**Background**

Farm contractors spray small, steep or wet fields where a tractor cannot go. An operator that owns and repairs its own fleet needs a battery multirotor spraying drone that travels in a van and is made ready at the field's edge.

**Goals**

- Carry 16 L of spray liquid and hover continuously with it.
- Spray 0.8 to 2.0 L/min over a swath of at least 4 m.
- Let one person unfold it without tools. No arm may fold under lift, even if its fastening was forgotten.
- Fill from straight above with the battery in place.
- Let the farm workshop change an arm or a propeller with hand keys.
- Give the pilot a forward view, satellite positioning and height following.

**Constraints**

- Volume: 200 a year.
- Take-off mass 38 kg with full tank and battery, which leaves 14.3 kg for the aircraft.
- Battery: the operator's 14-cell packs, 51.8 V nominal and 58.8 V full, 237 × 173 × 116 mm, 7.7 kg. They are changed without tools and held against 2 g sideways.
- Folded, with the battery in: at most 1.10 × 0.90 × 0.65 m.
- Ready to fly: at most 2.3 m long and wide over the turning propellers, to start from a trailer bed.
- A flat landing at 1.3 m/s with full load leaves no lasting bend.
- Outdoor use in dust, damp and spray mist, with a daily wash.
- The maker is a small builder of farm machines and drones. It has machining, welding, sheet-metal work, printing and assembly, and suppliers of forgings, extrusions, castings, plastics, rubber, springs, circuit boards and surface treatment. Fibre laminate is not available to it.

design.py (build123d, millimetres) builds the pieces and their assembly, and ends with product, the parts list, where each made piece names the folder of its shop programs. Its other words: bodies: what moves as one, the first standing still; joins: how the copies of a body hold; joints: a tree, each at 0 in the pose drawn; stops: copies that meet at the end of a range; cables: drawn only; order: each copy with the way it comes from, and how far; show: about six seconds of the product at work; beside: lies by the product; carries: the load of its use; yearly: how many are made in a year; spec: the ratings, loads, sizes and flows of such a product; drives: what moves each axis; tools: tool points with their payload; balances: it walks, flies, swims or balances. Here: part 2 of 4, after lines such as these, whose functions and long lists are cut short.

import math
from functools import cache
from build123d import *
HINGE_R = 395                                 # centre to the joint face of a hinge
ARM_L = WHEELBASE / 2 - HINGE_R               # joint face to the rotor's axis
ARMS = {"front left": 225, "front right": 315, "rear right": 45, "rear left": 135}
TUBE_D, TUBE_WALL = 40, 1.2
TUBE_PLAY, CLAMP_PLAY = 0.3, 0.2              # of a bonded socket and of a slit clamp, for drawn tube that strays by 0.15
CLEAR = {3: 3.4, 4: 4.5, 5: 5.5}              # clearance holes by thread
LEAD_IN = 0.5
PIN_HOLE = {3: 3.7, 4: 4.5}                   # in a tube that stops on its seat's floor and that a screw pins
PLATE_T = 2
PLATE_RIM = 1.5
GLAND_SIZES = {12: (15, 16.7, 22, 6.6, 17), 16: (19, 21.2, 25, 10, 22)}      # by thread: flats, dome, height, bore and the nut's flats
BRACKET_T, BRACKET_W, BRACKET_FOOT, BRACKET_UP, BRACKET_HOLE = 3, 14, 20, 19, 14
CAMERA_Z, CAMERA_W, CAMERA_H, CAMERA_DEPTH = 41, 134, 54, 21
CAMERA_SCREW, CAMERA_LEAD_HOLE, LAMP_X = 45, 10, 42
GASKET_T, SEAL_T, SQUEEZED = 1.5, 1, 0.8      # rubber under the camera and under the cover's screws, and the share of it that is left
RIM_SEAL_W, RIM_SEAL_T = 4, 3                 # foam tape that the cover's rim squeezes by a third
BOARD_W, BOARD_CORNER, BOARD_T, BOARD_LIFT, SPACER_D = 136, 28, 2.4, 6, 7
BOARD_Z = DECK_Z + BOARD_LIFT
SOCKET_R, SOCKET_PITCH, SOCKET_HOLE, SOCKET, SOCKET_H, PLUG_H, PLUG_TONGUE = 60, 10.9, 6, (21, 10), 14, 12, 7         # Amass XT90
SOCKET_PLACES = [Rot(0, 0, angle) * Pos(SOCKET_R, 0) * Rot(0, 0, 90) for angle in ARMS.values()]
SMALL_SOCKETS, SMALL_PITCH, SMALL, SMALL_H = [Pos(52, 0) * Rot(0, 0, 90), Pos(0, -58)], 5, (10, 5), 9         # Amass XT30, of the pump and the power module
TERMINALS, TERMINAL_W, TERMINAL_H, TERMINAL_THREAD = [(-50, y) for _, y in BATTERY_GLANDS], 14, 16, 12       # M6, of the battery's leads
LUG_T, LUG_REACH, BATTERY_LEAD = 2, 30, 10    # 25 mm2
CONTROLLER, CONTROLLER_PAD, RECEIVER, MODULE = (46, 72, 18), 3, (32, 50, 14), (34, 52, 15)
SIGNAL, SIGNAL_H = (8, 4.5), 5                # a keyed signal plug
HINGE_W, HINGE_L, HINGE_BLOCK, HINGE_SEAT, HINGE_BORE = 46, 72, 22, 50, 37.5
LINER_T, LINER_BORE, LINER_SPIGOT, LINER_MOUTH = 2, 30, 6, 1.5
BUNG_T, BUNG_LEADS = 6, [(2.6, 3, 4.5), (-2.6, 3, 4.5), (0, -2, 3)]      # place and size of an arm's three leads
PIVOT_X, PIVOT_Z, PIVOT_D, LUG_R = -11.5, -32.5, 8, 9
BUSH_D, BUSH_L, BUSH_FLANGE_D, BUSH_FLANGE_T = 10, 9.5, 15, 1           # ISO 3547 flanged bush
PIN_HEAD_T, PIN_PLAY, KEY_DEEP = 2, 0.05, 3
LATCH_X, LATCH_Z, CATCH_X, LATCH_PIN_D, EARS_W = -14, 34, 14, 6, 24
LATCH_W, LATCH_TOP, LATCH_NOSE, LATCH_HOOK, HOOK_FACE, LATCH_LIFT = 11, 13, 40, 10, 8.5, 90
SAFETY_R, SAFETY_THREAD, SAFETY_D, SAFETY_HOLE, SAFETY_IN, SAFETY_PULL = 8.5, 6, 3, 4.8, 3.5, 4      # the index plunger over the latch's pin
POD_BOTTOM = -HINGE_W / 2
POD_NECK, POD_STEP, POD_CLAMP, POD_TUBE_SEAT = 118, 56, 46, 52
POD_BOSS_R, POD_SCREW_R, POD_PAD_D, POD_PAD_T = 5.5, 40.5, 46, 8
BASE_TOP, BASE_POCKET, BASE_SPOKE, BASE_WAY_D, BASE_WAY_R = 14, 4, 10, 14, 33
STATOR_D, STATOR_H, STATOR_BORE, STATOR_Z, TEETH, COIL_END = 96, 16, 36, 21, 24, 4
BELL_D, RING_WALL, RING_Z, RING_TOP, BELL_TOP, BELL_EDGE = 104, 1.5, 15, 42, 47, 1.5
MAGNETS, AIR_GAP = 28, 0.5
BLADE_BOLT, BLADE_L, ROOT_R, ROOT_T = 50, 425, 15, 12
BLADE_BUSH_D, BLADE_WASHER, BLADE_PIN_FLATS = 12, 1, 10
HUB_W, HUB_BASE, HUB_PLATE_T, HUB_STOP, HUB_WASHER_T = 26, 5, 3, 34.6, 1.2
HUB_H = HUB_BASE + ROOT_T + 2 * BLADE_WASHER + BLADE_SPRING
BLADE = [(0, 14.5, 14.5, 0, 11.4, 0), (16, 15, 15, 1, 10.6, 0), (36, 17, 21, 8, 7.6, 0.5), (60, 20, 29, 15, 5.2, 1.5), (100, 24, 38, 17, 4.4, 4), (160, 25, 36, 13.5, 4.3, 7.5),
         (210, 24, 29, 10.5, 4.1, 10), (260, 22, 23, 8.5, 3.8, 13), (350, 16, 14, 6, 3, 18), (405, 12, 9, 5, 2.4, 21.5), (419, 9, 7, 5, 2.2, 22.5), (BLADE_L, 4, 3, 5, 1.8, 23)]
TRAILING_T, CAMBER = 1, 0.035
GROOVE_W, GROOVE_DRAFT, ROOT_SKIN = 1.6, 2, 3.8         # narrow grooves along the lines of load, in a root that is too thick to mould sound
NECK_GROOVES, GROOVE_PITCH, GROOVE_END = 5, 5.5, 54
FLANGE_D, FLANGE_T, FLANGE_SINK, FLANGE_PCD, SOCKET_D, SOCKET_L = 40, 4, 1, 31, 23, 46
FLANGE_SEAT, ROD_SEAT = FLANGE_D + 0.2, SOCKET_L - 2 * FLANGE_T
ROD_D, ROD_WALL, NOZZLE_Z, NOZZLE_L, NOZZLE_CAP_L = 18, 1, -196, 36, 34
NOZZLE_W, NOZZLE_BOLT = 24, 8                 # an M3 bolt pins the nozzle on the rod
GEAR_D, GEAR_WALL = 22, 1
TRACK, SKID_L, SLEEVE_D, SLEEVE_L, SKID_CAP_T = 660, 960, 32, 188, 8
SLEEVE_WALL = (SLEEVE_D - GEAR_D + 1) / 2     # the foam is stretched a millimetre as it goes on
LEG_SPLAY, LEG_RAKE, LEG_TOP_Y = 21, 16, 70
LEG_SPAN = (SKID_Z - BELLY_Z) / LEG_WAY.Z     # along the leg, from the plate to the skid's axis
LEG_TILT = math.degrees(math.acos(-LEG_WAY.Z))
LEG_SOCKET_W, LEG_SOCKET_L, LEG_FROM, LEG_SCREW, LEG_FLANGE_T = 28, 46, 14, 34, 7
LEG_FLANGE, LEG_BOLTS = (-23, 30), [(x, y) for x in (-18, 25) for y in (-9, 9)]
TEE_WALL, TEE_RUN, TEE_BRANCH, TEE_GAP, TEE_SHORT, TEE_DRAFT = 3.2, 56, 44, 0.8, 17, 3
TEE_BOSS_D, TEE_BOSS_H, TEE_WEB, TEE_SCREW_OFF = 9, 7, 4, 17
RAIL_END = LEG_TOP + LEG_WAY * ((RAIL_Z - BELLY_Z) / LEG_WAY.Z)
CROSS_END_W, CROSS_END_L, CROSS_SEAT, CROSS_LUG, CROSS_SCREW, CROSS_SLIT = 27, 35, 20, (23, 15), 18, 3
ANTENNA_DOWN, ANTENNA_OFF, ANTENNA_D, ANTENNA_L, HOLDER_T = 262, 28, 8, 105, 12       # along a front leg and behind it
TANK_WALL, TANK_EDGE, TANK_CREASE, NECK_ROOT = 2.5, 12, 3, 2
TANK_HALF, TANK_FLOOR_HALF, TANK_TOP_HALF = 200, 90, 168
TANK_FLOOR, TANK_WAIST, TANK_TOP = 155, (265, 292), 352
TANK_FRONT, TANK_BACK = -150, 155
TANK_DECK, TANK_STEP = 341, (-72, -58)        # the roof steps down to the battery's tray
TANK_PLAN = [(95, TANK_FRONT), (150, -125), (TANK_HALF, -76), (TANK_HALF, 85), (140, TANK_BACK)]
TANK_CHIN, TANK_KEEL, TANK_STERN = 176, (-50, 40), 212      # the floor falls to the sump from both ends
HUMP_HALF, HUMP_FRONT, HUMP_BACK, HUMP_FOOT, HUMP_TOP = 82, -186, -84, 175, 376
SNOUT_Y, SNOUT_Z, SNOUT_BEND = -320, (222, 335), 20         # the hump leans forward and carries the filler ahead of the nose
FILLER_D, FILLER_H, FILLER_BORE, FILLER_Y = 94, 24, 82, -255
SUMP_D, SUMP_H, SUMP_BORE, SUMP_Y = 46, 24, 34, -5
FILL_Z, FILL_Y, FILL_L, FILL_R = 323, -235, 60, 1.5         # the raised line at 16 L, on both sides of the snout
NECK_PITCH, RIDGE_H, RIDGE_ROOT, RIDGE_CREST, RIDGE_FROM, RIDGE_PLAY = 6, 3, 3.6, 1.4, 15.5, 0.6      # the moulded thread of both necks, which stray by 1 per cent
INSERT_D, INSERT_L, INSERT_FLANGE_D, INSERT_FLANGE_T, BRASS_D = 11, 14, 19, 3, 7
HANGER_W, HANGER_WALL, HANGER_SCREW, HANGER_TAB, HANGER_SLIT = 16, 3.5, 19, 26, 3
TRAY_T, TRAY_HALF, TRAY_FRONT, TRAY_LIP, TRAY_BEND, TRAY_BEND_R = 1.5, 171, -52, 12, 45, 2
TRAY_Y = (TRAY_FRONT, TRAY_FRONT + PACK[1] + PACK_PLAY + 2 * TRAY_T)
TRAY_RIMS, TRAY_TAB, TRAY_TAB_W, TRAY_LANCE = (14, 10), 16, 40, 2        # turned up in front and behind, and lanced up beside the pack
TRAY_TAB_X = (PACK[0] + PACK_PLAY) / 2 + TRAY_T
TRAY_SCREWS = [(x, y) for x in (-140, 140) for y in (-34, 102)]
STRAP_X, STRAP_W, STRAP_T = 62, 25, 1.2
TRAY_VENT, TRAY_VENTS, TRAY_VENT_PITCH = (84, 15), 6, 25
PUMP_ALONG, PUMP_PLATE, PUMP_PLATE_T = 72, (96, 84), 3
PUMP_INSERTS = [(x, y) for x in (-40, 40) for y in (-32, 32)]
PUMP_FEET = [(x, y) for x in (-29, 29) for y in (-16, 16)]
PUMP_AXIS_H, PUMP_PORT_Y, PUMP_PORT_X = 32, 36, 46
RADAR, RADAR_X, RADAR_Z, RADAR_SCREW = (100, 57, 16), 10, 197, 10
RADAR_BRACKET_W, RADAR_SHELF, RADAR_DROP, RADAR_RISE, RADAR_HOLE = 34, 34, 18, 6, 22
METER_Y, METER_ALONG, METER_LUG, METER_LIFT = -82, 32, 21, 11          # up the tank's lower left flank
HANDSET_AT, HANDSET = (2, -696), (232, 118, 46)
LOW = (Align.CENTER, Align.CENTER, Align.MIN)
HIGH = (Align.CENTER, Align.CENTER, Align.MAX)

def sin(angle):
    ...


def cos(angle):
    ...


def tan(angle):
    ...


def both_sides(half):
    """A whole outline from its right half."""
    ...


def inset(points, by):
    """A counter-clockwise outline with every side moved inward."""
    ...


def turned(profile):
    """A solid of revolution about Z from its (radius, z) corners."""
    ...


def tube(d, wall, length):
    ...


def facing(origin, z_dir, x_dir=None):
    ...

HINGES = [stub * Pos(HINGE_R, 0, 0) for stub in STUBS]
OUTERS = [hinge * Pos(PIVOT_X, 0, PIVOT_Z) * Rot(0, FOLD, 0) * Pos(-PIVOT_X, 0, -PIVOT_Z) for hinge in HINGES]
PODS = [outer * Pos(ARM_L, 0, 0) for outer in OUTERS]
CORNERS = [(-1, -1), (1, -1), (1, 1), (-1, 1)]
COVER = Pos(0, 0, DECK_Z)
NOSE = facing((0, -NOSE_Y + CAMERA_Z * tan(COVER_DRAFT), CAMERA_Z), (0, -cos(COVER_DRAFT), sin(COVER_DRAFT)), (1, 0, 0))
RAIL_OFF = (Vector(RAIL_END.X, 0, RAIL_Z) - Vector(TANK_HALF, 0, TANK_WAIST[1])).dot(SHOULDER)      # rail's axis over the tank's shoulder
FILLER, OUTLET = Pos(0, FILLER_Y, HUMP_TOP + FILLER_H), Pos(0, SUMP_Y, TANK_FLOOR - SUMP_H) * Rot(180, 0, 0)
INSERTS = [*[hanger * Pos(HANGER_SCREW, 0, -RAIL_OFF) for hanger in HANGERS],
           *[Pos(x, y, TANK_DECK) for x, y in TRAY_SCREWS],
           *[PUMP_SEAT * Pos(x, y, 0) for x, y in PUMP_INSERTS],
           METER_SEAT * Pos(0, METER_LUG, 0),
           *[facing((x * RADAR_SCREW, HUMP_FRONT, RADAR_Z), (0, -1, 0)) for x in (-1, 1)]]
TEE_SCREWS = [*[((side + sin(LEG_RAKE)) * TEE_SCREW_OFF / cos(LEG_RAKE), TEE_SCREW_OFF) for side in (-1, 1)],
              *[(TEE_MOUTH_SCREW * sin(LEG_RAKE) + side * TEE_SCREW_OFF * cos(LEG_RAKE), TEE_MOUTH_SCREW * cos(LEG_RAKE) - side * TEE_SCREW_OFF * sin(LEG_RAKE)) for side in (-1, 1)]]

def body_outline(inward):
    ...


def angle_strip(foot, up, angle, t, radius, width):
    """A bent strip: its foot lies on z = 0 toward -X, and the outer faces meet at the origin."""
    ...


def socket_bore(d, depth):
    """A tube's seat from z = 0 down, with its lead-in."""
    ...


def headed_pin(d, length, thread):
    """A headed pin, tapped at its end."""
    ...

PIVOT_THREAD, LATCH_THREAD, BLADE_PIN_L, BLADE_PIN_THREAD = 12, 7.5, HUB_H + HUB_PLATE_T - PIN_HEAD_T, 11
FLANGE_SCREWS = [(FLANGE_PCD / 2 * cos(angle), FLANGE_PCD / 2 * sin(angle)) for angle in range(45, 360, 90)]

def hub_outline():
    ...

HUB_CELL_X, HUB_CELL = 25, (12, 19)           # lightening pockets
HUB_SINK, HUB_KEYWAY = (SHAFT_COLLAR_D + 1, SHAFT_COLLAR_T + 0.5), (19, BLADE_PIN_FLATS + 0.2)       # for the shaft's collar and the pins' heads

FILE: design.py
def make_hub():
    """The ends of its raised middle stop the blades as they fold. Blades are changed as a balanced pair, on their hub."""
    with BuildPart() as hub:
        extrude(hub_outline(), amount=HUB_H)
        with BuildSketch(Plane.XY.offset(HUB_BASE)):
            with Locations((-HUB_STOP - HUB_W, 0), (HUB_STOP + HUB_W, 0)):
                Rectangle(2 * HUB_W, 2 * HUB_W)
            with Locations((-HUB_CELL_X, 0), (HUB_CELL_X, 0)):
                RectangleRounded(*HUB_CELL, 5.2)
        extrude(amount=HUB_H, mode=Mode.SUBTRACT)
        Cylinder(HUB_SINK[0] / 2, HUB_SINK[1], align=LOW, mode=Mode.SUBTRACT)
        with BuildSketch():
            with Locations((-BLADE_BOLT, 0), (BLADE_BOLT, 0)):
                SlotOverall(*HUB_KEYWAY)
        extrude(amount=PIN_HEAD_T, mode=Mode.SUBTRACT)
    return hub.part


def make_hub_plate():
    with BuildPart() as plate:
        extrude(hub_outline(), amount=HUB_PLATE_T)
    return plate.part


def make_blade_pin():
    """The flats of its head lie in the hub's keyway, so its screw is driven home from above alone."""
    with BuildPart() as pin:
        add(headed_pin(PIVOT_D, BLADE_PIN_L, BLADE_PIN_THREAD))
        Box(HUB_W, BLADE_PIN_FLATS, 2 * BLADE_PIN_L, mode=Mode.INTERSECT)
    return pin.part


def blade_points(row, hand):
    """One section of a blade from the trailing edge over the top to the leading edge, and back underneath."""
    span, lead, trail, pitch, thick, rise = row
    wing = min(span / BLADE[3][0], 1)         # the root's oval turns into a cambered aerofoil
    edge = TRAILING_T + (1 - wing) * 1.5
    points = []
    for k in range(-8, 9):
        u = (1 - cos(180 * k / 8)) / 2
        foil = 2.6 * math.sqrt(u) * (1 - u)
        oval = (1 - abs(2 * u - 1) ** 2.5) ** 0.45
        half = (thick - edge * 0.4) / 2 * (wing * foil + (1 - wing) * oval) + edge / 2 * u
        y, z = lead - u * (lead + trail), wing * CAMBER * (lead + trail) * 4 * u * (1 - u) - math.copysign(half, k)
        points.append(Vector(span, hand * (y * cos(pitch) - z * sin(pitch)), rise + y * sin(pitch) + z * cos(pitch)))
    return points


def blade_section(row, hand):
    points = blade_points(row, hand)
    return Wire([Edge.make_spline(points, parameters=list(range(len(points)))), Edge.make_line(points[-1], points[0])])


@cache
def blade(hand):
    """Along X from its bolt; hand 1 leads with +Y. The eye is moulded round a metal bush: its 190 mm2 see 24 MPa at the edge in hover and 50 at full thrust (3.3 kN)."""
    aerofoil = Solid.make_loft([blade_section(row, hand) for row in BLADE])
    half, lean, web, middle = ROOT_T / 2, ROOT_T / 2 * tan(GROOVE_DRAFT), ROOT_SKIN / 2, (ROOT_R + BLADE_BUSH_D / 2) / 2
    with BuildPart() as grooves:
        with BuildSketch(Plane.XY.offset(-half)):
            with Locations((GROOVE_END / 2, 0)), GridLocations(0, GROOVE_PITCH, 1, NECK_GROOVES):
                SlotOverall(GROOVE_END, GROOVE_W)
        extrude(amount=ROOT_T, taper=GROOVE_DRAFT / 2)
        add(aerofoil.moved(Pos(0, 0, -ROOT_SKIN)), mode=Mode.INTERSECT)
    with BuildPart() as piece:
        add(aerofoil)
        add(grooves.part, mode=Mode.SUBTRACT)
        add(turned([(0, -half), (ROOT_R - lean, -half), (ROOT_R, 0), (ROOT_R - lean, half), (0, half)]))
        with Locations(Location(), Rot(180, 0, 0)):
            add(turned([(middle - GROOVE_W / 2, half), (middle - GROOVE_W / 2 + lean, web), (middle + GROOVE_W / 2 - lean, web), (middle + GROOVE_W / 2, half)]), mode=Mode.SUBTRACT)
        Cylinder(BLADE_BUSH_D / 2, 2 * ROOT_T, mode=Mode.SUBTRACT)
    return piece.part


def make_blade_ccw():
    return blade(1)


def make_blade_cw():
    return blade(-1)


def make_blade_bush():
    with BuildPart() as bush:
        Cylinder(BLADE_BUSH_D / 2, ROOT_T)
        Cylinder((PIVOT_D + 0.02) / 2, ROOT_T, mode=Mode.SUBTRACT)
    return bush.part


def flange_profile():
    return [(FLANGE_D / 2 - LEAD_IN, 0), (FLANGE_D / 2, -LEAD_IN), (FLANGE_D / 2, -FLANGE_T), (SOCKET_D / 2, -FLANGE_T), (SOCKET_D / 2, 1 - SOCKET_L), (SOCKET_D / 2 - 1, -SOCKET_L)]


def make_nozzle_flange():
    with BuildPart() as flange:
        add(turned([(0, -SOCKET_L), *reversed(flange_profile()), (0, 0)]))
        with Locations(Pos(0, 0, -SOCKET_L) * Rot(180, 0, 0)):
            add(socket_bore(ROD_D + TUBE_PLAY, ROD_SEAT), mode=Mode.SUBTRACT)
        Cylinder(ROD_D / 2 - ROD_WALL, SOCKET_L, align=HIGH, mode=Mode.SUBTRACT)
        with Locations(*FLANGE_SCREWS):
            Cylinder(CLEAR[3] / 2, FLANGE_T, align=HIGH, mode=Mode.SUBTRACT)
    return flange.part


ROD_L = POD_BOTTOM + FLANGE_SINK - SOCKET_L + ROD_SEAT - NOZZLE_Z


def make_nozzle_rod():
    with BuildPart() as rod:
        add(tube(ROD_D, ROD_WALL, ROD_L))
        with Locations((0, 0, NOZZLE_BOLT)):
            Cylinder(PIN_HOLE[3] / 2, 2 * ROD_D, rotation=(90, 0, 0), mode=Mode.SUBTRACT)
    return rod.part


# ======================================================================== Landing gear
LEG_L = LEG_SPAN - LEG_FROM - TEE_SHORT
LEG_HOLE = LEG_L - LEG_SCREW + LEG_FROM
RAIL_L = 2 * (RAIL_END.Y - TEE_SHORT)
SKID_TUBE_L = SKID_L - 2 * SKID_CAP_T
CROSS_L = TRACK - 2 * (CROSS_END_L - CROSS_SEAT)


FLANGE_HOLES = [Rot(0, LEG_TILT, 0) * Pos(x, y, 0) for x, y in LEG_BOLTS]


def make_leg_socket():
    """The leg runs down Z; the flange leans to lie against the lower plate."""
    with BuildPart() as bracket:
        with BuildSketch(Plane.XZ) as side:
            with Locations((0, LEG_SOCKET_W / 2)):
                Rectangle(LEG_SOCKET_W, LEG_SOCKET_L + LEG_SOCKET_W / 2, align=(Align.CENTER, Align.MAX))
            with Locations(Rot(0, 0, -LEG_TILT) * Pos(sum(LEG_FLANGE) / 2, 0)):
                Rectangle(LEG_FLANGE[1] - LEG_FLANGE[0], LEG_FLANGE_T, align=(Align.CENTER, Align.MAX))
                Rectangle(4 * LEG_SOCKET_W, 2 * LEG_SOCKET_W, align=(Align.CENTER, Align.MIN), mode=Mode.SUBTRACT)
            fillet([v for v in side.vertices() if abs(abs(v.X) - LEG_SOCKET_W / 2) < 0.01 and v.Y > 1 - LEG_SOCKET_L], 3.1)
        extrude(amount=LEG_SOCKET_W / 2, both=True)
        with Locations(Pos(0, 0, -LEG_SOCKET_L) * Rot(180, 0, 0)):
            add(socket_bore(GEAR_D + TUBE_PLAY, LEG_SOCKET_L - LEG_FROM), mode=Mode.SUBTRACT)
        with Locations(*FLANGE_HOLES):
            Cylinder(4 / 2, LEG_FLANGE_T + 4, align=HIGH, mode=Mode.SUBTRACT)
        with Locations(Pos(0, 0, -LEG_SCREW) * Rot(90, 0, 0)):
            Cylinder(CLEAR[4] / 2, 2 * LEG_SOCKET_W, mode=Mode.SUBTRACT)
    return bracket.part


def make_leg():
    with BuildPart() as leg:
        add(tube(GEAR_D, GEAR_WALL, LEG_L))
        with Locations(Pos(0, 0, LEG_HOLE) * Rot(90, 0, 0)):
            Cylinder(PIN_HOLE[4] / 2, 2 * GEAR_D, mode=Mode.SUBTRACT)
    return leg.part


def make_rail():
    """It bottoms in both tees, so its length sets their height on the spreading legs."""
    return tube(GEAR_D, GEAR_WALL, RAIL_L)


def make_skid():
    return tube(GEAR_D, GEAR_WALL, SKID_TUBE_L)


def make_cross_bar():
    return tube(GEAR_D, GEAR_WALL, CROSS_L)


def make_skid_sleeve():
    return tube(SLEEVE_D, SLEEVE_WALL, SLEEVE_L)


def tee_channels():
    """The room for both tubes in a tee."""
    with BuildPart() as room:
        branch = Vector(sin(LEG_RAKE), cos(LEG_RAKE), 0)
        with Locations(facing((0, 0, 0), branch)):
            Cylinder(GEAR_D / 2, 2 * TEE_BRANCH, align=LOW)
        split(bisect_by=Plane(branch * (TEE_SHORT - 0.7), z_dir=branch - Vector(0, 0, tan(TEE_DRAFT))))
        Cylinder(GEAR_D / 2, 2 * TEE_RUN, rotation=(0, 90, 0))
    return room.part


@cache
def tee_solid():
    """The upper half of a split tee before its tube seats are taken out, drafted from the split."""
    outer = GEAR_D / 2 + TEE_WALL
    split_plane = Plane.XY.offset(TEE_GAP / 2)
    left, right, mouth_left, mouth_right = TEE_SCREWS
    with BuildPart() as half:
        with Locations((TEE_SCREW_OFF * tan(LEG_RAKE), 0, 0)):
            Cylinder(outer, TEE_RUN + 2, rotation=(0, 90, 0))
        with Locations(facing((0, 0, 0), (sin(LEG_RAKE), cos(LEG_RAKE), 0))):
            Cylinder(outer - 0.2, TEE_BRANCH + 1, align=LOW)
        split(bisect_by=split_plane, keep=Keep.TOP)
        for at, way in (((TEE_SCREW_OFF * tan(LEG_RAKE) + TEE_RUN / 2, 0), (1, 0)), ((TEE_SCREW_OFF * tan(LEG_RAKE) - TEE_RUN / 2, 0), (-1, 0)),
                        ((TEE_BRANCH * sin(LEG_RAKE), TEE_BRANCH * cos(LEG_RAKE)), (sin(LEG_RAKE), cos(LEG_RAKE)))):
            split(bisect_by=Plane(at, z_dir=(*way, tan(TEE_DRAFT))), keep=Keep.BOTTOM)
        with BuildSketch(split_plane):
            Polygon((left[0], 0), (right[0], 0), right, mouth_right, mouth_left, left, align=None)
            offset(amount=TEE_BOSS_D / 2)
        extrude(amount=TEE_WEB, taper=TEE_DRAFT)
        with Locations(*[(x, y, TEE_GAP / 2) for x, y in TEE_SCREWS]):
            Cone(TEE_BOSS_D / 2 + 0.5, TEE_BOSS_D / 2 + 0.5 - TEE_BOSS_H * tan(TEE_DRAFT), TEE_BOSS_H, align=LOW)
    return half.part


def tee_half(hole):
    with BuildPart() as half:
        add(tee_solid())
        add(tee_channels(), mode=Mode.SUBTRACT)
        with Locations(*TEE_SCREWS):
            Cylinder(hole / 2, 2 * GEAR_D, mode=Mode.SUBTRACT)
    return half.part


def make_tee_cap():
    return tee_half(CLEAR[4])


def make_tee_body():
    with BuildPart() as half:
        add(mirror(tee_half(4), Plane.XY, mode=Mode.PRIVATE))
    return half.part


def make_cross_bar_end():
    """A slit clamp on the skid (axis Z) with a socket for the cross bar toward -X."""
    with BuildPart() as end:
        with BuildSketch() as side:
            Circle(CROSS_END_W / 2)
            Rectangle(CROSS_END_L, CROSS_END_W, align=(Align.MAX, Align.CENTER))
            Rectangle(*CROSS_LUG, align=(Align.MIN, Align.CENTER))
            fillet(side.vertices().filter_by_position(Axis.X, 1, CROSS_END_W / 2), 6.2)
            Rectangle(CROSS_LUG[0], CROSS_SLIT, align=(Align.MIN, Align.CENTER), mode=Mode.SUBTRACT)
        extrude(amount=CROSS_END_W / 2, both=True)
        with Locations(Pos(0, 0, CROSS_END_W / 2), Pos(0, 0, -CROSS_END_W / 2) * Rot(180, 0, 0)):
            add(socket_bore(GEAR_D + CLAMP_PLAY, CROSS_END_W / 2), mode=Mode.SUBTRACT)
        with Locations(facing((-CROSS_END_L, 0, 0), (-1, 0, 0))):
            add(socket_bore(GEAR_D + TUBE_PLAY, CROSS_SEAT), mode=Mode.SUBTRACT)
        with Locations(facing((CROSS_SCREW, 0, 0), (0, 1, 0))):
            Cylinder(4 / 2, CROSS_END_W, mode=Mode.SUBTRACT)
            Cylinder(CLEAR[4] / 2, CROSS_END_W, align=LOW, mode=Mode.SUBTRACT)
    return end.part


# ======================================================================== Tank
TANK_SECTION = both_sides([(TANK_FLOOR_HALF, TANK_FLOOR), (TANK_HALF, TANK_WAIST[0]), (TANK_HALF, TANK_WAIST[1]), (TANK_TOP_HALF, TANK_TOP)])
TANK_SIDE = [(TANK_FRONT, TANK_CHIN), (TANK_KEEL[0], TANK_FLOOR), (TANK_KEEL[1], TANK_FLOOR), (TANK_BACK, TANK_STERN), (TANK_BACK, TANK_DECK),
             (TANK_STEP[1], TANK_DECK), (TANK_STEP[0], TANK_TOP), (TANK_FRONT, TANK_TOP)]
HUMP_SIDE = [(HUMP_FRONT, HUMP_FOOT), (HUMP_BACK, HUMP_FOOT), (HUMP_BACK, HUMP_TOP), (SNOUT_Y, HUMP_TOP), (SNOUT_Y, SNOUT_Z[1]), (HUMP_FRONT, SNOUT_Z[0])]


def thread_turn(root, crest, z):
    """One right-handed turn of a moulded thread, from height z up."""
    foot = root - math.copysign(0.5, crest - root)
    with BuildPart() as ridge:
        with BuildSketch(Plane.XZ):
            Polygon((foot, z - RIDGE_ROOT / 2 - 0.2), (crest, z - RIDGE_CREST / 2), (crest, z + RIDGE_CREST / 2), (foot, z + RIDGE_ROOT / 2 + 0.2), align=None)
        sweep(path=Edge.make_helix(NECK_PITCH, 0.98 * NECK_PITCH, root, center=(0, 0, z)), is_frenet=True)
    return ridge.part


def neck(radius, high, root, corner):
    with BuildPart() as stub:
        with BuildSketch(Plane.XZ) as section:
            Rectangle(radius, high, align=Align.MIN)
            Rectangle(radius + root, root, align=Align.MIN)
            with Locations((radius + root, root)):
                Circle(root, mode=Mode.SUBTRACT)
            if corner:
                fillet(section.vertices().sort_by_distance((radius, high, 0))[0], corner)
        revolve(axis=Axis.Z)
    return stub.part


@cache
def tank_form(depth):
    """The closed tank as a solid, so far under its outer face."""
    with BuildPart() as belly:
        with BuildSketch(Plane.XZ):
            Polygon(*inset(TANK_SECTION, TANK_EDGE), align=None)
        extrude(amount=TANK_HALF, both=True)
        with BuildSketch():
            Polygon(*inset(both_sides(TANK_PLAN), TANK_EDGE), align=None)
        extrude(amount=HUMP_TOP, mode=Mode.INTERSECT)
        with BuildSketch(Plane.YZ):
            Polygon(*inset(TANK_SIDE, TANK_EDGE), align=None)
        extrude(amount=TANK_HALF, both=True, mode=Mode.INTERSECT)
        offset(amount=TANK_EDGE - depth, kind=Kind.ARC)
    with BuildPart() as hump:
        with BuildSketch(Plane.YZ) as side:
            corners = inset(HUMP_SIDE, depth)
            Polygon(*corners, align=None)
            for corner in corners:
                fillet(side.vertices().sort_by_distance((*corner, 0))[0], SNOUT_BEND + depth if corner is corners[-1] else TANK_EDGE + 1 - depth)
        extrude(amount=HUMP_HALF - depth, both=True)
        fillet([edge for face in hump.faces().filter_by(Axis.X) for edge in face.edges()], TANK_EDGE - depth)
    with BuildPart() as form:
        add(belly.part)
        add(hump.part)
        fillet(new_edges(belly.part, hump.part, combined=form.part), TANK_CREASE + depth)
        with Locations((0, FILLER_Y, HUMP_TOP - depth)):
            add(neck(FILLER_D / 2 - depth, FILLER_H, NECK_ROOT + depth, depth))
        with Locations(Pos(0, SUMP_Y, TANK_FLOOR + depth) * Rot(180, 0, 0)):
            add(neck(SUMP_D / 2 - depth, SUMP_H, NECK_ROOT + depth, depth))
        for rim, d in ((FILLER, FILLER_D), (OUTLET, SUMP_D)) if depth == 0 else ():
            with Locations(rim * Pos(0, 0, -RIDGE_FROM), rim * Pos(0, 0, NECK_PITCH - RIDGE_FROM)):
                add(thread_turn(d / 2, d / 2 + RIDGE_H, 0))
    return form.part


def make_tank():
    with BuildPart() as tank:
        add(tank_form(0))
        add(tank_form(TANK_WALL), mode=Mode.SUBTRACT)
        with Locations(*[(x * HUMP_HALF, FILL_Y, FILL_Z) for x in (-1, 1)]):
            Cylinder(FILL_R, FILL_L, rotation=(90, 0, 0))
        for rim, bore in ((FILLER, FILLER_BORE), (OUTLET, SUMP_BORE)):
            with Locations(rim):
                Cylinder(bore / 2, 4 * TANK_WALL, mode=Mode.SUBTRACT)
        with Locations(*INSERTS):
            Cylinder(INSERT_D / 2, 4 * TANK_WALL, mode=Mode.SUBTRACT)
    return tank.part


HANGER_FOOT = RAIL_OFF - INSERT_FLANGE_T
HANGER_HEAD = 7                               # the screw's seat over the rail's axis


def make_hanger():
    """A slit eye on the rail (axis Y). One screw draws it shut and holds the tank against its foot."""
    with BuildPart() as hanger:
        with BuildSketch(Plane.XZ) as side:
            Circle(GEAR_D / 2 + HANGER_WALL)
            Polygon((0, HANGER_HEAD), (0, -HANGER_HEAD), (HANGER_SCREW - 7, -HANGER_HEAD), (HANGER_SCREW - 7, -HANGER_FOOT), (HANGER_TAB, -HANGER_FOOT), (HANGER_TAB, HANGER_HEAD), align=None)
            fillet([v for v in side.vertices() if abs(math.hypot(v.X, v.Y) - GEAR_D / 2 - HANGER_WALL) < 0.01 and v.X > 5 and abs(v.Y) > 1], 1.6)
            Rectangle(HANGER_TAB, HANGER_SLIT, align=(Align.MIN, Align.CENTER), mode=Mode.SUBTRACT)
        extrude(amount=HANGER_W / 2, both=True)
        with Locations(*[facing((0, side * HANGER_W / 2, 0), (0, side, 0)) for side in (-1, 1)]):
            add(socket_bore(GEAR_D + CLAMP_PLAY, HANGER_W / 2), mode=Mode.SUBTRACT)
        with Locations((HANGER_SCREW, 0, 0)):
            Cylinder(CLEAR[5] / 2, 3 * HANGER_FOOT, mode=Mode.SUBTRACT)
    return hanger.part


TRAY_MIDDLE, TRAY_DEEP, TRAY_CORNER = sum(TRAY_Y) / 2, TRAY_Y[1] - TRAY_Y[0], TRAY_BEND_R + TRAY_T
TRAY_RIM_L, TRAY_LIP_L = 2 * (TRAY_HALF - TRAY_CORNER), TRAY_DEEP - 2 * TRAY_CORNER
TRAY_WINDOW = (TRAY_TAB + TRAY_CORNER, TRAY_TAB_W + 2 * TRAY_LANCE)        # what a tab is lanced from, outward from its bend


def tray_holes():
    with BuildSketch() as holes:
        with Locations(*TRAY_SCREWS):
            Circle(CLEAR[5] / 2)
        with Locations((0, TRAY_MIDDLE)):
            with GridLocations(0, TRAY_VENT_PITCH, 1, TRAY_VENTS):
                SlotOverall(*TRAY_VENT)
            with GridLocations(2 * (TRAY_TAB_X - TRAY_CORNER) + TRAY_WINDOW[0], 0, 2, 1):
                Rectangle(*TRAY_WINDOW)
    return holes.sketch


def make_battery_tray():
    """Rims and tabs hold the pack on all four sides. The rims are also the beams between the tank's bosses, and the straps run round their bends."""
    with BuildPart() as tray:
        with Locations(*[Pos(x * TRAY_HALF, TRAY_MIDDLE, TRAY_T) * Rot(180, 0, 90 - 90 * x) for x in (-1, 1)]):
            add(angle_strip(TRAY_HALF, TRAY_LIP, TRAY_BEND, TRAY_T, TRAY_BEND_R, TRAY_LIP_L))
        for y, high, turn in zip(TRAY_Y, TRAY_RIMS, (-90, 90)):
            with Locations(Pos(0, y, 0) * Rot(0, 0, turn)):
                add(angle_strip(TRAY_DEEP / 2, high, 90, TRAY_T, TRAY_BEND_R, TRAY_RIM_L))
        extrude(tray_holes(), amount=TRAY_T, mode=Mode.SUBTRACT)
        with Locations(*[Pos(x * TRAY_TAB_X, TRAY_MIDDLE, 0) * Rot(0, 0, 90 - 90 * x) for x in (-1, 1)]):
            add(angle_strip(2 * TRAY_CORNER, TRAY_TAB, 90, TRAY_T, TRAY_BEND_R, TRAY_TAB_W))
    return tray.part


def make_pump_bracket():
    with BuildPart() as bracket:
        with BuildSketch():
            RectangleRounded(*PUMP_PLATE, 8)
            RectangleRounded(42, 64, 8, mode=Mode.SUBTRACT)
            with Locations(*PUMP_INSERTS):
                Circle(CLEAR[5] / 2, mode=Mode.SUBTRACT)
            with Locations(*PUMP_FEET):
                Circle(3 / 2, mode=Mode.SUBTRACT)
        extrude(amount=PUMP_PLATE_T)
    return bracket.part


def make_radar_bracket():
    with BuildPart() as bracket:
        add(angle_strip(RADAR_SHELF, RADAR_DROP + RADAR_RISE, 90, BRACKET_T, BRACKET_T, RADAR_BRACKET_W))
        with Locations(*[(-RADAR_HOLE, y * RADAR_SCREW, 0) for y in (-1, 1)]):
            Cylinder(CLEAR[3] / 2, 3 * BRACKET_T, mode=Mode.SUBTRACT)
        with Locations(*[Pos(0, y * RADAR_SCREW, RADAR_DROP) * Rot(0, 90, 0) for y in (-1, 1)]):
            Cylinder(CLEAR[5] / 2, 3 * BRACKET_T, mode=Mode.SUBTRACT)
    return bracket.part


# ======================================================================== Bought parts
@cache
def screw(standard, d, length):
    """ISO4762 cap or ISO7380 button head; the origin is under the head."""
    with BuildPart() as piece:
        if standard == "ISO4762":
            head, high, key = {3: 5.5, 4: 7, 5: 8.5, 6: 10}[d], d, {3: 2.5, 4: 3, 5: 4, 6: 5}[d]
            add(turned([(0, -length), (d / 2, -length), (d / 2, 0), (head / 2, 0), (head / 2, 0.9 * high), (0.45 * head, high), (0, high)]))
        else:
            head, high, key = 1.9 * d, 0.55 * d, {3: 2, 4: 2.5, 5: 3}[d]
            add(turned([(0, -length), (d / 2, -length), (d / 2, 0), (head / 2, 0), (head / 2, 0.15 * high), (0.45 * head, 0.4 * high), (0.39 * d, high), (0, high)]))
        with BuildSketch(Plane.XY.offset(high)):
            RegularPolygon(key / 2, 6, major_radius=False)
        extrude(amount=-high / 2, mode=Mode.SUBTRACT)
    return piece.part


@cache
def lock_nut(d):
    flats, high, collar = {3: (5.5, 2.4, 4), 4: (7, 3.2, 5)}[d]
    with BuildPart() as nut:
        with BuildSketch():
            RegularPolygon(flats / 2, 6, major_radius=False)
        extrude(amount=high)
        Cone(0.47 * flats, 0.42 * flats, collar, align=LOW)
        Cylinder(d / 2, collar, align=LOW, mode=Mode.SUBTRACT)
    return nut.part


def ring(bore, d, high):
    return tube(d, (d - bore) / 2, high)


def make_stator():
    """Carrier and laminated teeth."""
    yoke, shoe = 31, STATOR_D / 2 - 1.5
    with BuildPart() as stator:
        with BuildSketch():
            Circle(STATOR_D / 2)
            Circle(shoe, mode=Mode.SUBTRACT)
            with PolarLocations(shoe, TEETH, 180 / TEETH):
                Rectangle(6, 2.5, mode=Mode.SUBTRACT)
            with PolarLocations((yoke + shoe) / 2, TEETH):
                Rectangle(shoe - yoke + 1, 4)
            Circle(yoke)
            Circle(STATOR_BORE / 2, mode=Mode.SUBTRACT)
            with PolarLocations(24, 6):
                Circle(4, mode=Mode.SUBTRACT)
        extrude(amount=STATOR_H)
    return stator.part


def make_winding():
    with BuildPart() as winding:
        for k in range(TEETH):
            with BuildSketch(Plane.YZ.rotated((0, 0, 360 * k / TEETH)).offset(32)):
                with Locations((0, STATOR_H / 2)):
                    RectangleRounded(7.6, STATOR_H + 2 * COIL_END, 3.5)
                    Rectangle(4, STATOR_H, mode=Mode.SUBTRACT)
            extrude(amount=13)
        with BuildSketch(Plane.XY.offset(1 - COIL_END)):
            Circle(33)
            Circle(29, mode=Mode.SUBTRACT)
        extrude(amount=2.5)
    return winding.part


def make_magnet_ring():
    inside = BELL_D / 2 - RING_WALL
    with BuildPart() as rotor:
        add(tube(BELL_D, RING_WALL, RING_TOP - RING_Z))
        with BuildSketch(Plane.XY.offset(STATOR_Z - RING_Z)):
            with PolarLocations(STATOR_D / 2 + AIR_GAP, MAGNETS):
                Rectangle(inside - STATOR_D / 2, 8.5, align=(Align.MIN, Align.CENTER))
        extrude(amount=STATOR_H)
    return rotor.part


ESC_Z, ESC_D, ESC_H = POD_BOTTOM + POD_PAD_T, 64, 8
PHASE_FLANGE, PHASE_BODY, PHASE_KEY = 3, 8, (12, 11)         # the phase plug over and under the floor of the base's pocket, and its keyed tongue
PHASE_PLUG = Pos(BASE_WAY_R, 0, BASE_TOP - BASE_POCKET)
LAMP_PORT = Pos(-22, 9, ESC_H)


def make_speed_controller():
    """A potted board on its heat plate, with two bulk capacitors, the lamp's socket and a floating socket that takes the phase plug as the motor is lowered."""
    tower = BASE_TOP - BASE_POCKET - PHASE_BODY - ESC_Z
    with BuildPart() as esc:
        Cylinder(ESC_D / 2, ESC_H, align=LOW)
        with Locations(*[(0, y, ESC_H + 4) for y in (-21, 21)]):
            Cylinder(6, 26, rotation=(0, 90, 0))
        with Locations((BASE_WAY_R, 0)):
            Cylinder(9, tower, align=LOW)
        with Locations((BASE_WAY_R, 0, tower)):
            add(socket_room(PHASE_KEY), mode=Mode.SUBTRACT)
        with Locations(LAMP_PORT):
            add(socket_room(SIGNAL), mode=Mode.SUBTRACT)
    return esc.part

def make_phase_plug():
    """On the winding's three tails; its flange is sealed to the base."""
    with BuildPart() as body:
        Cylinder(BASE_WAY_D / 2 + 2, PHASE_FLANGE, align=LOW)
        Cylinder(BASE_WAY_D / 2, PHASE_BODY, align=HIGH)
        with BuildSketch(Plane.XY.offset(-PHASE_BODY)):
            add(keyed(PHASE_KEY, 0.78))
        extrude(amount=-PLUG_TONGUE)
    return body.part


def make_pivot_bush():
    """Its flange stands on z = 0."""
    bore, tight, end = PIVOT_D / 2, (BUSH_D + 0.02) / 2, BUSH_FLANGE_T - BUSH_L
    return turned([(bore, end), (tight - 0.3, end), (tight, end + 0.6), (tight, 0), (BUSH_FLANGE_D / 2, 0), (BUSH_FLANGE_D / 2, BUSH_FLANGE_T - LEAD_IN),
                   (BUSH_FLANGE_D / 2 - 1, BUSH_FLANGE_T), (bore + LEAD_IN, BUSH_FLANGE_T), (bore, BUSH_FLANGE_T - LEAD_IN)])


SAFETY_HEAD = 3


def make_safety_body():
    with BuildPart() as body:
        with BuildSketch():
            RegularPolygon(7 / 2, 6, major_radius=False)
        extrude(amount=SAFETY_HEAD)
        Cylinder(SAFETY_THREAD / 2, SAFETY_THREAD, align=HIGH)
        Cylinder((SAFETY_D + PIN_PLAY) / 2, 4 * SAFETY_THREAD, mode=Mode.SUBTRACT)
    return body.part


def make_safety_pin():
    r, tip = SAFETY_D / 2, (LATCH_W - EARS_W) / 2 - SAFETY_IN
    return turned([(0, tip), (r - 0.3, tip), (r, tip + 0.3), (r, SAFETY_HEAD), (4, SAFETY_HEAD), (4, 6), (6, 8), (6, 11), (5, 12), (0, 12)])


def make_bung():
    """Split, to close round an arm's leads, and squeezed into the liner; the joint face is z = 0."""
    r, back = LINER_BORE / 2, -LINER_T - LINER_SPIGOT
    with BuildPart() as bung:
        add(turned([(0, back - 2), (r, back - 2), (r + 0.8, back - 0.5), (r + 0.8, back), (r + 0.3, back), (r + 0.3, back + BUNG_T), (0, back + BUNG_T)]))
        for y, z, d in BUNG_LEADS:
            with Locations((-z, y, 0)):
                Cylinder(d / 2, -4 * back, mode=Mode.SUBTRACT)
    return bung.part


def make_navigation_lamp():
    with BuildPart() as lamp:
        Box(21, 44, 13, align=HIGH)
        fillet(lamp.edges().filter_by(Axis.Z) + lamp.edges().group_by(Axis.Z)[0], 3)
    return lamp.part


NOZZLE_VALVE_Z, NOZZLE_PORT, PUSH_IN = -18, (-19, 0, 0), 11         # a hose goes so far into a push-in port


def make_nozzle():
    """Body with its anti-drip valve and 6 mm push-in port; the origin is the end of the rod."""
    with BuildPart() as nozzle:
        add(turned([(0, 16), (0, -NOZZLE_L - 10), (9, -NOZZLE_L - 10), (9, -NOZZLE_L), (13, -NOZZLE_L), (13, -4), (11.5, -3), (11.5, 14), (10.5, 16)]))
        with Locations(Pos(0, 0, NOZZLE_BOLT) * Rot(90, 0, 0)):
            Cylinder(4, NOZZLE_W)
            Cylinder(CLEAR[3] / 2, NOZZLE_W, mode=Mode.SUBTRACT)
        Cylinder((ROD_D + TUBE_PLAY) / 2, 16, align=LOW, mode=Mode.SUBTRACT)
        with Locations(Pos(0, 0, NOZZLE_VALVE_Z) * Rot(0, 90, 0)):
            add(turned([(0, 0), (10, 0), (10, 14), (16, 14), (17, 15), (17, 26), (15, 29), (8, 29), (8, 41), (7, 42), (0, 42)]))
        with Locations((NOZZLE_PORT[0] / 2 - 3, 0, NOZZLE_VALVE_Z)):
            Box(-NOZZLE_PORT[0] + 6, 12, 9)
        with Locations(NOZZLE_PORT):
            Cylinder(5.5, -NOZZLE_VALVE_Z, align=HIGH)
            Cylinder(6 / 2, PUSH_IN, align=HIGH, mode=Mode.SUBTRACT)
            Cylinder(2, 1 - NOZZLE_VALVE_Z, align=HIGH, mode=Mode.SUBTRACT)
        with Locations(Pos(0, 0, NOZZLE_VALVE_Z) * Rot(0, -90, 0)):
            Cylinder(1.8, -NOZZLE_PORT[0], align=LOW, mode=Mode.SUBTRACT)
        with Locations((0, 0, NOZZLE_VALVE_Z + 3)):
            Cylinder(3, NOZZLE_L, align=HIGH, mode=Mode.SUBTRACT)
    return nozzle.part


def make_nozzle_cap():
    with BuildPart() as cap:
        add(turned([(3, -10), (3, 6 - NOZZLE_CAP_L), (0.5, 4 - NOZZLE_CAP_L), (0.5, 3 - NOZZLE_CAP_L), (3, -NOZZLE_CAP_L), (6, -NOZZLE_CAP_L), (7, 8 - NOZZLE_CAP_L), (11, -24), (15, -18), (15, -1), (14, 0), (9, 0), (9, -10)]))
        with BuildSketch(Plane.XY.offset(-2)):
            with PolarLocations(15, 8, 22.5):
                Circle(1.6)
        extrude(amount=-15)
    return cap.part


def make_skid_cap():
    bore = GEAR_D / 2 - GEAR_WALL
    ribs = [corner for z in (-12, -8, -4) for corner in ((bore, z), (bore + 0.5, z + 2), (bore, z + 2.5))]
    return turned([(0, SKID_CAP_T), (0, -14), (bore - 1, -14), *ribs, (bore, 0), (SLEEVE_D / 2, 0), (SLEEVE_D / 2, SKID_CAP_T - 2), (SLEEVE_D / 2 - 2, SKID_CAP_T)])


def make_tank_boss():
    """Its flange is spin-welded to the tank. It is closed at its inner end, so that no liquid reaches the insert."""
    with BuildPart() as boss:
        Cylinder(INSERT_FLANGE_D / 2, INSERT_FLANGE_T, align=LOW)
        Cylinder(INSERT_D / 2, INSERT_L + 2 - INSERT_FLANGE_T, align=HIGH)
        with Locations((0, 0, INSERT_FLANGE_T)):
            Cylinder(BRASS_D / 2, INSERT_L, align=HIGH, mode=Mode.SUBTRACT)
    return boss.part


STRAINER_T, STRAINER_LIP, CAP_DEEP, CAP_WALL, CAP_SEAL_T = 2.2, 2.5, 23, 3, 3
CAP_LIFT = CAP_SEAL_T * SQUEEZED              # a cap's floor over the neck's rim


def screw_cap(d, flutes):
    """A fluted cap, screwed tight on a neck of diameter d whose rim lies a seal's thickness under z = 0."""
    inside = d / 2 + RIDGE_H + RIDGE_PLAY
    outside = inside + CAP_WALL
    with BuildPart() as cap:
        add(turned([(0, 0), (inside, 0), (inside, -CAP_DEEP), (outside, -CAP_DEEP), (outside, 1), (outside - 2, 3), (0, 3)]))
        with BuildSketch():
            with PolarLocations(outside + 2, flutes):
                Circle(3)
        extrude(amount=-CAP_DEEP, mode=Mode.SUBTRACT)
        with Locations((0, 0, 0), (0, 0, NECK_PITCH)):
            add(thread_turn(inside, inside - RIDGE_H, -RIDGE_FROM - (RIDGE_ROOT + RIDGE_CREST) / 2 - CAP_LIFT))
    return cap.part


def cap_seal(d, bore):
    return ring(bore, d + 2 * (RIDGE_H + RIDGE_PLAY), CAP_SEAL_T)


def make_filler_cap():
    with BuildPart() as cap:
        add(screw_cap(FILLER_D, 24))
        Cylinder(8, 6, align=LOW)
        Cylinder(1, 6, align=LOW, mode=Mode.SUBTRACT)
    return cap.part


def make_strainer():
    r = FILLER_BORE / 2 - 0.5
    with BuildPart() as basket:
        add(turned([(0, -60), (r - 8, -60), (r, 0), (FILLER_BORE / 2 + STRAINER_LIP, 0), (FILLER_BORE / 2 + STRAINER_LIP, STRAINER_T), (r - 1, STRAINER_T), (r - 9, -59), (0, -59)]))
        with GridLocations(11, 11, 4, 4):
            Cylinder(3.5, 70, align=HIGH, mode=Mode.SUBTRACT)
    return basket.part


OUTLET_DOWN, OUTLET_REACH, SUCTION_D = 16, 26, 12


def make_outlet_cap():
    """With its push-in elbow; Z points away from the tank."""
    with BuildPart() as cap:
        add(screw_cap(SUMP_D, 12))
        Cylinder(10, OUTLET_DOWN + 10, align=LOW)
        with Locations(Pos(0, 0, OUTLET_DOWN) * Rot(0, 90, 0)):
            Cylinder(9.5, OUTLET_REACH, align=LOW)
            Cylinder(4.5, OUTLET_REACH, align=LOW, mode=Mode.SUBTRACT)
            with Locations((0, 0, OUTLET_REACH)):
                Cylinder(SUCTION_D / 2, PUSH_IN, align=HIGH, mode=Mode.SUBTRACT)
        Cylinder(4.5, OUTLET_DOWN + 4.6, align=LOW, mode=Mode.SUBTRACT)
    return cap.part


FITTING_D, FITTING_REACH, RELEASE_L, HOSE_D, HOSE_STOP = 14, 15, 7, 8, 6


def fitting(ways, hoses):
    """A push-in fitting's body; each hose goes in as far as HOSE_STOP from its middle, the 8 mm ones through a release ring."""
    with BuildPart() as body:
        with Locations(*[facing((0, 0, 0), way) for way in ways]):
            add(turned([(0, 0), (5.5, 0), (5.5, 4), (FITTING_D / 2, 7), (FITTING_D / 2, FITTING_REACH), (0, FITTING_REACH)]))
        for way, hose in zip(ways, hoses):
            mouth = [(hose / 2, FITTING_REACH - 5), (5.5, FITTING_REACH - 5), (5.5, FITTING_REACH)] if hose == HOSE_D else [(hose / 2, FITTING_REACH)]
            with Locations(facing((0, 0, 0), way)):
                add(turned([(0, 0), (2, 0), (2, HOSE_STOP), (hose / 2, HOSE_STOP), *mouth, (0, FITTING_REACH)]), mode=Mode.SUBTRACT)
    return body.part


def push_in(hose, bore, reach):
    """A port of a pump or meter, from the unit's middle out along Z."""
    return turned([(bore / 2, 0), (hose / 2 + 2.5, 0), (hose / 2 + 2.5, reach), (hose / 2, reach), (hose / 2, reach - PUSH_IN), (bore / 2, reach - PUSH_IN)])


TEE_PORTS, UNION_PORTS = [(1, 0, 0), (-1, 0, 0), (0, 1, 0)], [(1, 0, 0), (-1, 0, 0)]


def make_release_ring():
    return turned([(HOSE_D / 2, -5), (5.52, -5), (5.52, 0), (6.5, 0), (6.5, 3), (8, 3), (8, RELEASE_L), (HOSE_D / 2, RELEASE_L)])


def make_pump():
    """Diaphragm head with its two push-in ports and the cap of its bypass valve, eccentric housing and feet; the shaft runs along Y."""
    with BuildPart() as pump:
        with BuildSketch():
            RectangleRounded(68, 42, 5)
            with Locations(*PUMP_FEET):
                Circle(CLEAR[3] / 2, mode=Mode.SUBTRACT)
        extrude(amount=3)
        with BuildSketch(Plane.XZ.offset(12)):
            with Locations((0, PUMP_AXIS_H - 1)):
                RectangleRounded(48, 58, 10)
        extrude(amount=-38)
        with BuildSketch(Plane.XZ.offset(-26)):
            with Locations((0, PUMP_AXIS_H)):
                RectangleRounded(54, 54, 12)
        extrude(amount=-22)
        with Locations(facing((0, 48, PUMP_AXIS_H), (0, 1, 0))):
            Cylinder(10, 12, align=LOW)
        for side, hose in ((-1, SUCTION_D), (1, HOSE_D)):
            with Locations(Pos(0, PUMP_PORT_Y, PUMP_AXIS_H) * Rot(0, side * 90, 0)):
                add(push_in(hose, 6, PUMP_PORT_X))
                Cylinder(3, PUMP_PORT_X, align=LOW, mode=Mode.SUBTRACT)
        with Locations(Pos(0, -12, PUMP_AXIS_H) * Rot(90, 0, 0)):
            Cylinder(4, 20, align=HIGH, mode=Mode.SUBTRACT)
    return pump.part


def make_pump_rotor():
    return turned([(0, -19), (4 - 0.03, -19), (4 - 0.03, 0.3), (25, 0.3), (25, 26), (23, 28), (0, 28)])


METER_PORT = 27


def make_flow_meter():
    with BuildPart() as meter:
        Cylinder(14, 2 * METER_LIFT, align=LOW)
        fillet(meter.edges().group_by(Axis.Z)[-1], 4)
        with Locations(*[Pos(0, 0, METER_LIFT) * Rot(0, side * 90, 0) for side in (-1, 1)]):
            add(push_in(HOSE_D, 5, METER_PORT))
            Cylinder(2.5, METER_PORT, align=LOW, mode=Mode.SUBTRACT)
        with BuildSketch():
            with Locations((0, METER_LUG / 2)):
                SlotCenterToCenter(METER_LUG, 13, rotation=90)
            with Locations((0, METER_LUG)):
                Circle(CLEAR[5] / 2, mode=Mode.SUBTRACT)
        extrude(amount=3)
    return meter.part


RADAR_HOLES = [(x * RADAR_SCREW - RADAR_X, RADAR[1] / 2 - RADAR_HOLE, 0) for x in (-1, 1)]


def make_radar():
    with BuildPart() as radar:
        Box(*RADAR, align=HIGH)
        fillet(radar.edges().filter_by(Axis.Z), 8)
        fillet(radar.edges().group_by(Axis.Z)[0], 4)
        with Locations(*RADAR_HOLES):
            Cylinder(3 / 2, 9, align=HIGH, mode=Mode.SUBTRACT)
    return radar.part


def make_camera():
    with BuildPart() as camera:
        with BuildSketch():
            SlotOverall(CAMERA_W, CAMERA_H)
            RectangleRounded(66, CAMERA_H + 7, 8)
        extrude(amount=CAMERA_DEPTH - 4)
        with BuildSketch():
            SlotOverall(CAMERA_W - 6, CAMERA_H - 6)
        extrude(amount=CAMERA_DEPTH)
        fillet(camera.edges().group_by(Axis.Z)[-1], 2.5)
        with Locations((0, 0, CAMERA_DEPTH)):
            Cylinder(11, 3, align=HIGH, mode=Mode.SUBTRACT)
            with Locations((-LAMP_X, 0), (LAMP_X, 0)):
                Cone(8, 12, 3, align=HIGH, mode=Mode.SUBTRACT)
        with Locations((-CAMERA_SCREW, 0), (CAMERA_SCREW, 0)):
            Cylinder(3 / 2, 9, align=LOW, mode=Mode.SUBTRACT)
    return camera.part


def make_camera_gasket():
    with BuildPart() as gasket:
        with BuildSketch():
            SlotOverall(CAMERA_W - 2, CAMERA_H - 2)
            Circle(CAMERA_LEAD_HOLE, mode=Mode.SUBTRACT)
            with Locations((-CAMERA_SCREW, 0), (CAMERA_SCREW, 0)):
                Circle(CLEAR[3] / 2, mode=Mode.SUBTRACT)
        extrude(amount=GASKET_T)
    return gasket.part


def make_lens():
    return turned([(0, 0), (7.5, 0), (7.5, 1.5), (5, 2.8), (0, 3.4)])


def case(size, radius, ports=()):
    with BuildPart() as box:
        Box(*size, align=LOW)
        fillet(box.edges().filter_by(Axis.Z), radius)
        chamfer(box.edges().group_by(Axis.Z)[-1], 1)
        for place in ports:
            add(socket_room(SIGNAL).moved(place), mode=Mode.SUBTRACT)
    return box.part


def port(size, way, along, high):
    """A socket in the side of a case that looks this way."""
    across = (abs(way[1]), abs(way[0]), 0)
    return facing(Vector(way[0] * size[0] / 2, way[1] * size[1] / 2, high) + Vector(across) * along, (*way, 0), across)


CONTROLLER_PORTS = {name: port(CONTROLLER, way, along, 11) for name, (way, along) in {
    **{arm: ((x, 0), 27 * y) for arm, (x, y) in zip(ARMS, CORNERS)}, "pump": ((1, 0), 12), "radar": ((1, 0), -12), "meter": ((-1, 0), 0),
    "power": ((0, -1), -10), "receiver": ((0, -1), 10), "satellite": ((0, 1), -8), "voltage": ((0, 1), 8)}.items()}
RECEIVER_PORTS = {name: port(RECEIVER, way, along, 8) for name, (way, along) in {"link": ((0, 1), -8), "supply": ((-1, 0), 10), "camera": ((0, -1), 0)}.items()}


def make_satellite_antenna():
    return turned([(0, 0), (25, 0), (25, 8), (22, 11), (12, 12.5), (0, 13)])


def keyed(size, less=0):
    """The section of an XT plug: one end is square, the other pointed."""
    with BuildSketch() as section:
        Rectangle(size[0] - 2 * less, size[1] - 2 * less)
        chamfer(section.vertices().group_by(Axis.X)[0], size[1] / 3 - 0.6 * less)
    return section.sketch


def socket_room(size):
    with BuildPart() as room:
        extrude(keyed(size, 0.8), amount=-PLUG_TONGUE)
    return room.part


def socket(size, high):
    with BuildPart() as body:
        extrude(keyed(size), amount=high)
        with Locations((0, 0, high)):
            add(socket_room(size), mode=Mode.SUBTRACT)
    return body.part


def plug(size, high):
    with BuildPart() as body:
        extrude(keyed(size), amount=high)
        extrude(keyed(size, 0.78), amount=-PLUG_TONGUE)
    return body.part


def grommet(hole, wall):
    """For a hole in a 2 mm plate that stands on z = 0; its barb is underneath."""
    r = hole / 2
    return turned([(r - wall, -2), (r, -2), (r + 0.7, -0.5), (r + 0.7, 0), (r, 0), (r, PLATE_T), (r + wall + 0.5, PLATE_T), (r + wall + 0.5, PLATE_T + 2), (r - wall, PLATE_T + 2)])


def make_terminal():
    with BuildPart() as terminal:
        Box(TERMINAL_W, TERMINAL_W, TERMINAL_H, align=LOW)
        with Locations((0, 0, TERMINAL_H)):
            Cylinder(6 / 2, TERMINAL_THREAD, align=HIGH, mode=Mode.SUBTRACT)
    return terminal.part


def make_lug():
    """Its barrel points toward -X."""
    with BuildPart() as lug:
        with BuildSketch():
            Circle(TERMINAL_W / 2)
            Rectangle(TERMINAL_W, TERMINAL_W, align=(Align.MAX, Align.CENTER))
            Circle(6.4 / 2, mode=Mode.SUBTRACT)
        extrude(amount=LUG_T)
        with Locations(facing((-LUG_REACH, 0, BATTERY_LEAD / 2), (1, 0, 0))):
            Cylinder(BATTERY_LEAD / 2 - 0.2, LUG_REACH - TERMINAL_W + 3, align=LOW)
    return lug.part


def gland(size):
    """Its thread points down from z = 0."""
    flats, dome, high, bore, _ = GLAND_SIZES[size]
    with BuildPart() as body:
        add(turned([(0, -8), (size / 2, -8), (size / 2, 5.5), (dome / 2, 5.5), (dome / 2, high - 6), (0.95 * dome / 2, high - 4.9), (0.72 * dome / 2, high), (0, high)]))
        with BuildSketch():
            RegularPolygon(flats / 2, 6, major_radius=False)
        extrude(amount=3.5)
        Cylinder(bore / 2, 2 * high, mode=Mode.SUBTRACT)
    return body.part


def gland_nut(size):
    with BuildPart() as nut:
        with BuildSketch():
            RegularPolygon(GLAND_SIZES[size][-1] / 2, 6, major_radius=False)
            Circle(size / 2, mode=Mode.SUBTRACT)
        extrude(amount=5)
    return nut.part


def make_rim_seal():
    with BuildPart() as seal:
        with BuildSketch():
            add(body_outline(-PLATE_RIM))
            add(body_outline(RIM_SEAL_W - PLATE_RIM), mode=Mode.SUBTRACT)
        extrude(amount=RIM_SEAL_T)
    return seal.part


def make_dipole():
    """A half-wave sleeve dipole, hanging from its collar at z = 0."""
    r = ANTENNA_D / 2
    return turned([(0, 4), (r + 1.5, 4), (r + 1.5, 0), (r, 0), (r, -2 * HOLDER_T), (2.5, -2 * HOLDER_T - 6), (2.5, 2 - ANTENNA_L), (0, -ANTENNA_L)])


def make_antenna_holder():
    """A rubber ring that is stretched onto a leg, with an eye toward +X."""
    with BuildPart() as holder:
        with BuildSketch():
            Circle(GEAR_D / 2 + 2)
            with Locations((ANTENNA_OFF / 2, 0)):
                SlotCenterToCenter(ANTENNA_OFF, ANTENNA_D + 5)
            Circle((GEAR_D - 0.6) / 2, mode=Mode.SUBTRACT)
            with Locations((ANTENNA_OFF, 0)):
                Circle((ANTENNA_D - 0.4) / 2, mode=Mode.SUBTRACT)
        extrude(amount=-HOLDER_T)
    return holder.part


HOSE_DOWN, TIE_AT = TUBE_D / 2 + HOSE_D / 2 + 1, (HINGE_R - HINGE_L - 10, ARM_L - POD_NECK - 40)


def make_cable_tie():
    """Round an arm tube and the hose under it."""
    small = HOSE_D / 2 + 0.5
    lean = math.degrees(math.asin((TUBE_D / 2 - small) / HOSE_DOWN))
    with BuildPart() as tie:
        with BuildSketch():
            for more, mode in ((1, Mode.ADD), (0, Mode.SUBTRACT)):
                big, little = TUBE_D / 2 + more, small + more
                Circle(big, mode=mode)
                with Locations((0, -HOSE_DOWN)):
                    Circle(little, mode=mode)
                Polygon(*both_sides([(little * cos(lean), -HOSE_DOWN - little * sin(lean)), (big * cos(lean), -big * sin(lean))]), align=None, mode=mode)
        extrude(amount=2, both=True)
    return tie.part


def make_strap():
    t = STRAP_T
    front, back, fold = TRAY_Y[0] - t / 2, TRAY_Y[1] + t / 2, (TRAY_Y[0] + 10, TRAY_Y[1] - 10)
    crests, layers = [high + t / 2 for high in TRAY_RIMS], [TRAY_T + t / 2 + 2 * t * k for k in range(3)]
    inner = (front + TRAY_T + t, back - TRAY_T - t)
    path = [(front, -t / 2), (back, -t / 2), (back, crests[1]), (inner[1], crests[1]), (inner[1], layers[1]), (fold[1], layers[1]), (fold[1], layers[0]),
            (fold[0], layers[0]), (fold[0], layers[1]), (fold[1] - 4, layers[1]), (fold[1] - 4, layers[2]), (inner[0], layers[2]), (inner[0], crests[0]), (front, crests[0])]
    with BuildPart() as strap:
        with BuildSketch(Plane.YZ):
            for a, b in zip(path, path[1:] + path[:1]):
                with Locations(((a[0] + b[0]) / 2, (a[1] + b[1]) / 2)):
                    Rectangle(abs(a[0] - b[0]) + t, abs(a[1] - b[1]) + t)
        extrude(amount=STRAP_W / 2, both=True)
    return strap.part


STICK_X, STICK_Y, AERIAL_X, AERIAL_LEAN, HOLDER_X = 88, 14, 48, 19, 30
AERIALS = [Pos(x * AERIAL_X, 44, HANDSET[2] + 3) * Rot(0, x * AERIAL_LEAN, 0) for x in (1, -1)]


def make_hand_controller():
    wide, deep, high = HANDSET
    with BuildPart() as handset:
        with BuildSketch(Plane.XY.offset(5)):
            RectangleRounded(wide, deep, 30)
        extrude(amount=high - 5)
        fillet(handset.edges().group_by(Axis.Z)[0], 14)
        fillet(handset.edges().group_by(Axis.Z)[-1], 9)
        with Locations(*[(x * 78, 0, 14) for x in (-1, 1)]):
            add(case((66, deep - 12, 14), 24).rotate(Axis.X, 180))
        with Locations((0, deep / 2, high)):
            Box(2 * HOLDER_X + 8, deep, 8, mode=Mode.SUBTRACT)
        for x in (-1, 1):
            with Locations((x * STICK_X, STICK_Y, high)):
                add(turned([(0, -2), (20, -2), (20, 1), (17, 2), (9, 9), (2, 11), (2, 16), (3, 16), (3, 27), (0, 28)]))
            with Locations(*[(x * bx, by, high) for bx, by in ((98, -26), (92, -42), (72, -24), (72, -42), (56, -30))]):
                Cylinder(4.5, 3)
            with Locations((x * 52, 24, high)):
                Cylinder(6, 16)
        with Locations(*AERIALS):
            Cylinder(5.5, 10, align=HIGH)
    return handset.part


def make_aerial():
    return turned([(0, 0), (5.5, 0), (5.5, 14), (4.5, 18), (2, 116), (1.2, 118), (0, 118)])


def make_phone_holder():
    """Two rods, and a leaning tray with side cheeks and a top clip."""
    with BuildPart() as holder:
        with Locations((-HOLDER_X, 0, 0), (HOLDER_X, 0, 0)):
            Cylinder(1.8, 92, align=LOW)
            Cylinder(4, 16, align=LOW)
        with Locations(Pos(0, -4, 90) * Rot(25, 0, 0)):
            Box(128, 74, 6, align=(Align.CENTER, Align.MIN, Align.CENTER))
            Box(64, 8, 14)
            with Locations((-65, 37, 7), (65, 37, 7)):
                Box(3, 74, 20)
            with Locations((0, 80, 2)):
                Box(48, 16, 12)
    return holder.part


# ======================================================================== Assembly
ALONG_X, ACROSS = Rot(0, 90, 0), [Rot(-90, 0, 0), Rot(90, 0, 0)]          # Z onto +X; onto +Y and -Y
UPRIGHT = Rot(0, 90, 0) * Rot(0, 0, 90)                                   # Z onto +X, Y onto +Z
FLIP = Rot(180, 0, 0)
SIDES = (1, -1)
BOARD_TOP = Pos(0, 0, BOARD_Z + BOARD_T)
MOTOR_SOCKETS, SMALL_PLACES = [BOARD_TOP * place for place in SOCKET_PLACES], [BOARD_TOP * place for place in SMALL_SOCKETS]
EARS = [hinge * Pos(LATCH_X, 0, LATCH_Z) for hinge in HINGES] + [outer * Pos(CATCH_X, 0, LATCH_Z) for outer in OUTERS]      # the latches' pins, then the catch pins
NOZZLES = [pod * Pos(0, 0, NOZZLE_Z) for pod in PODS]
FLANGES = [pod * Pos(0, 0, POD_BOTTOM + FLANGE_SINK) for pod in PODS]
FILLER_CAP, OUTLET_CAP = [rim * Pos(0, 0, CAP_LIFT) for rim in (FILLER, OUTLET)]
CAMERA = COVER * NOSE * Pos(0, 0, GASKET_T * SQUEEZED)
RADAR_BRACKET = Pos(0, HUMP_FRONT - INSERT_FLANGE_T, RADAR_Z - RADAR_DROP) * Rot(0, 0, 90)
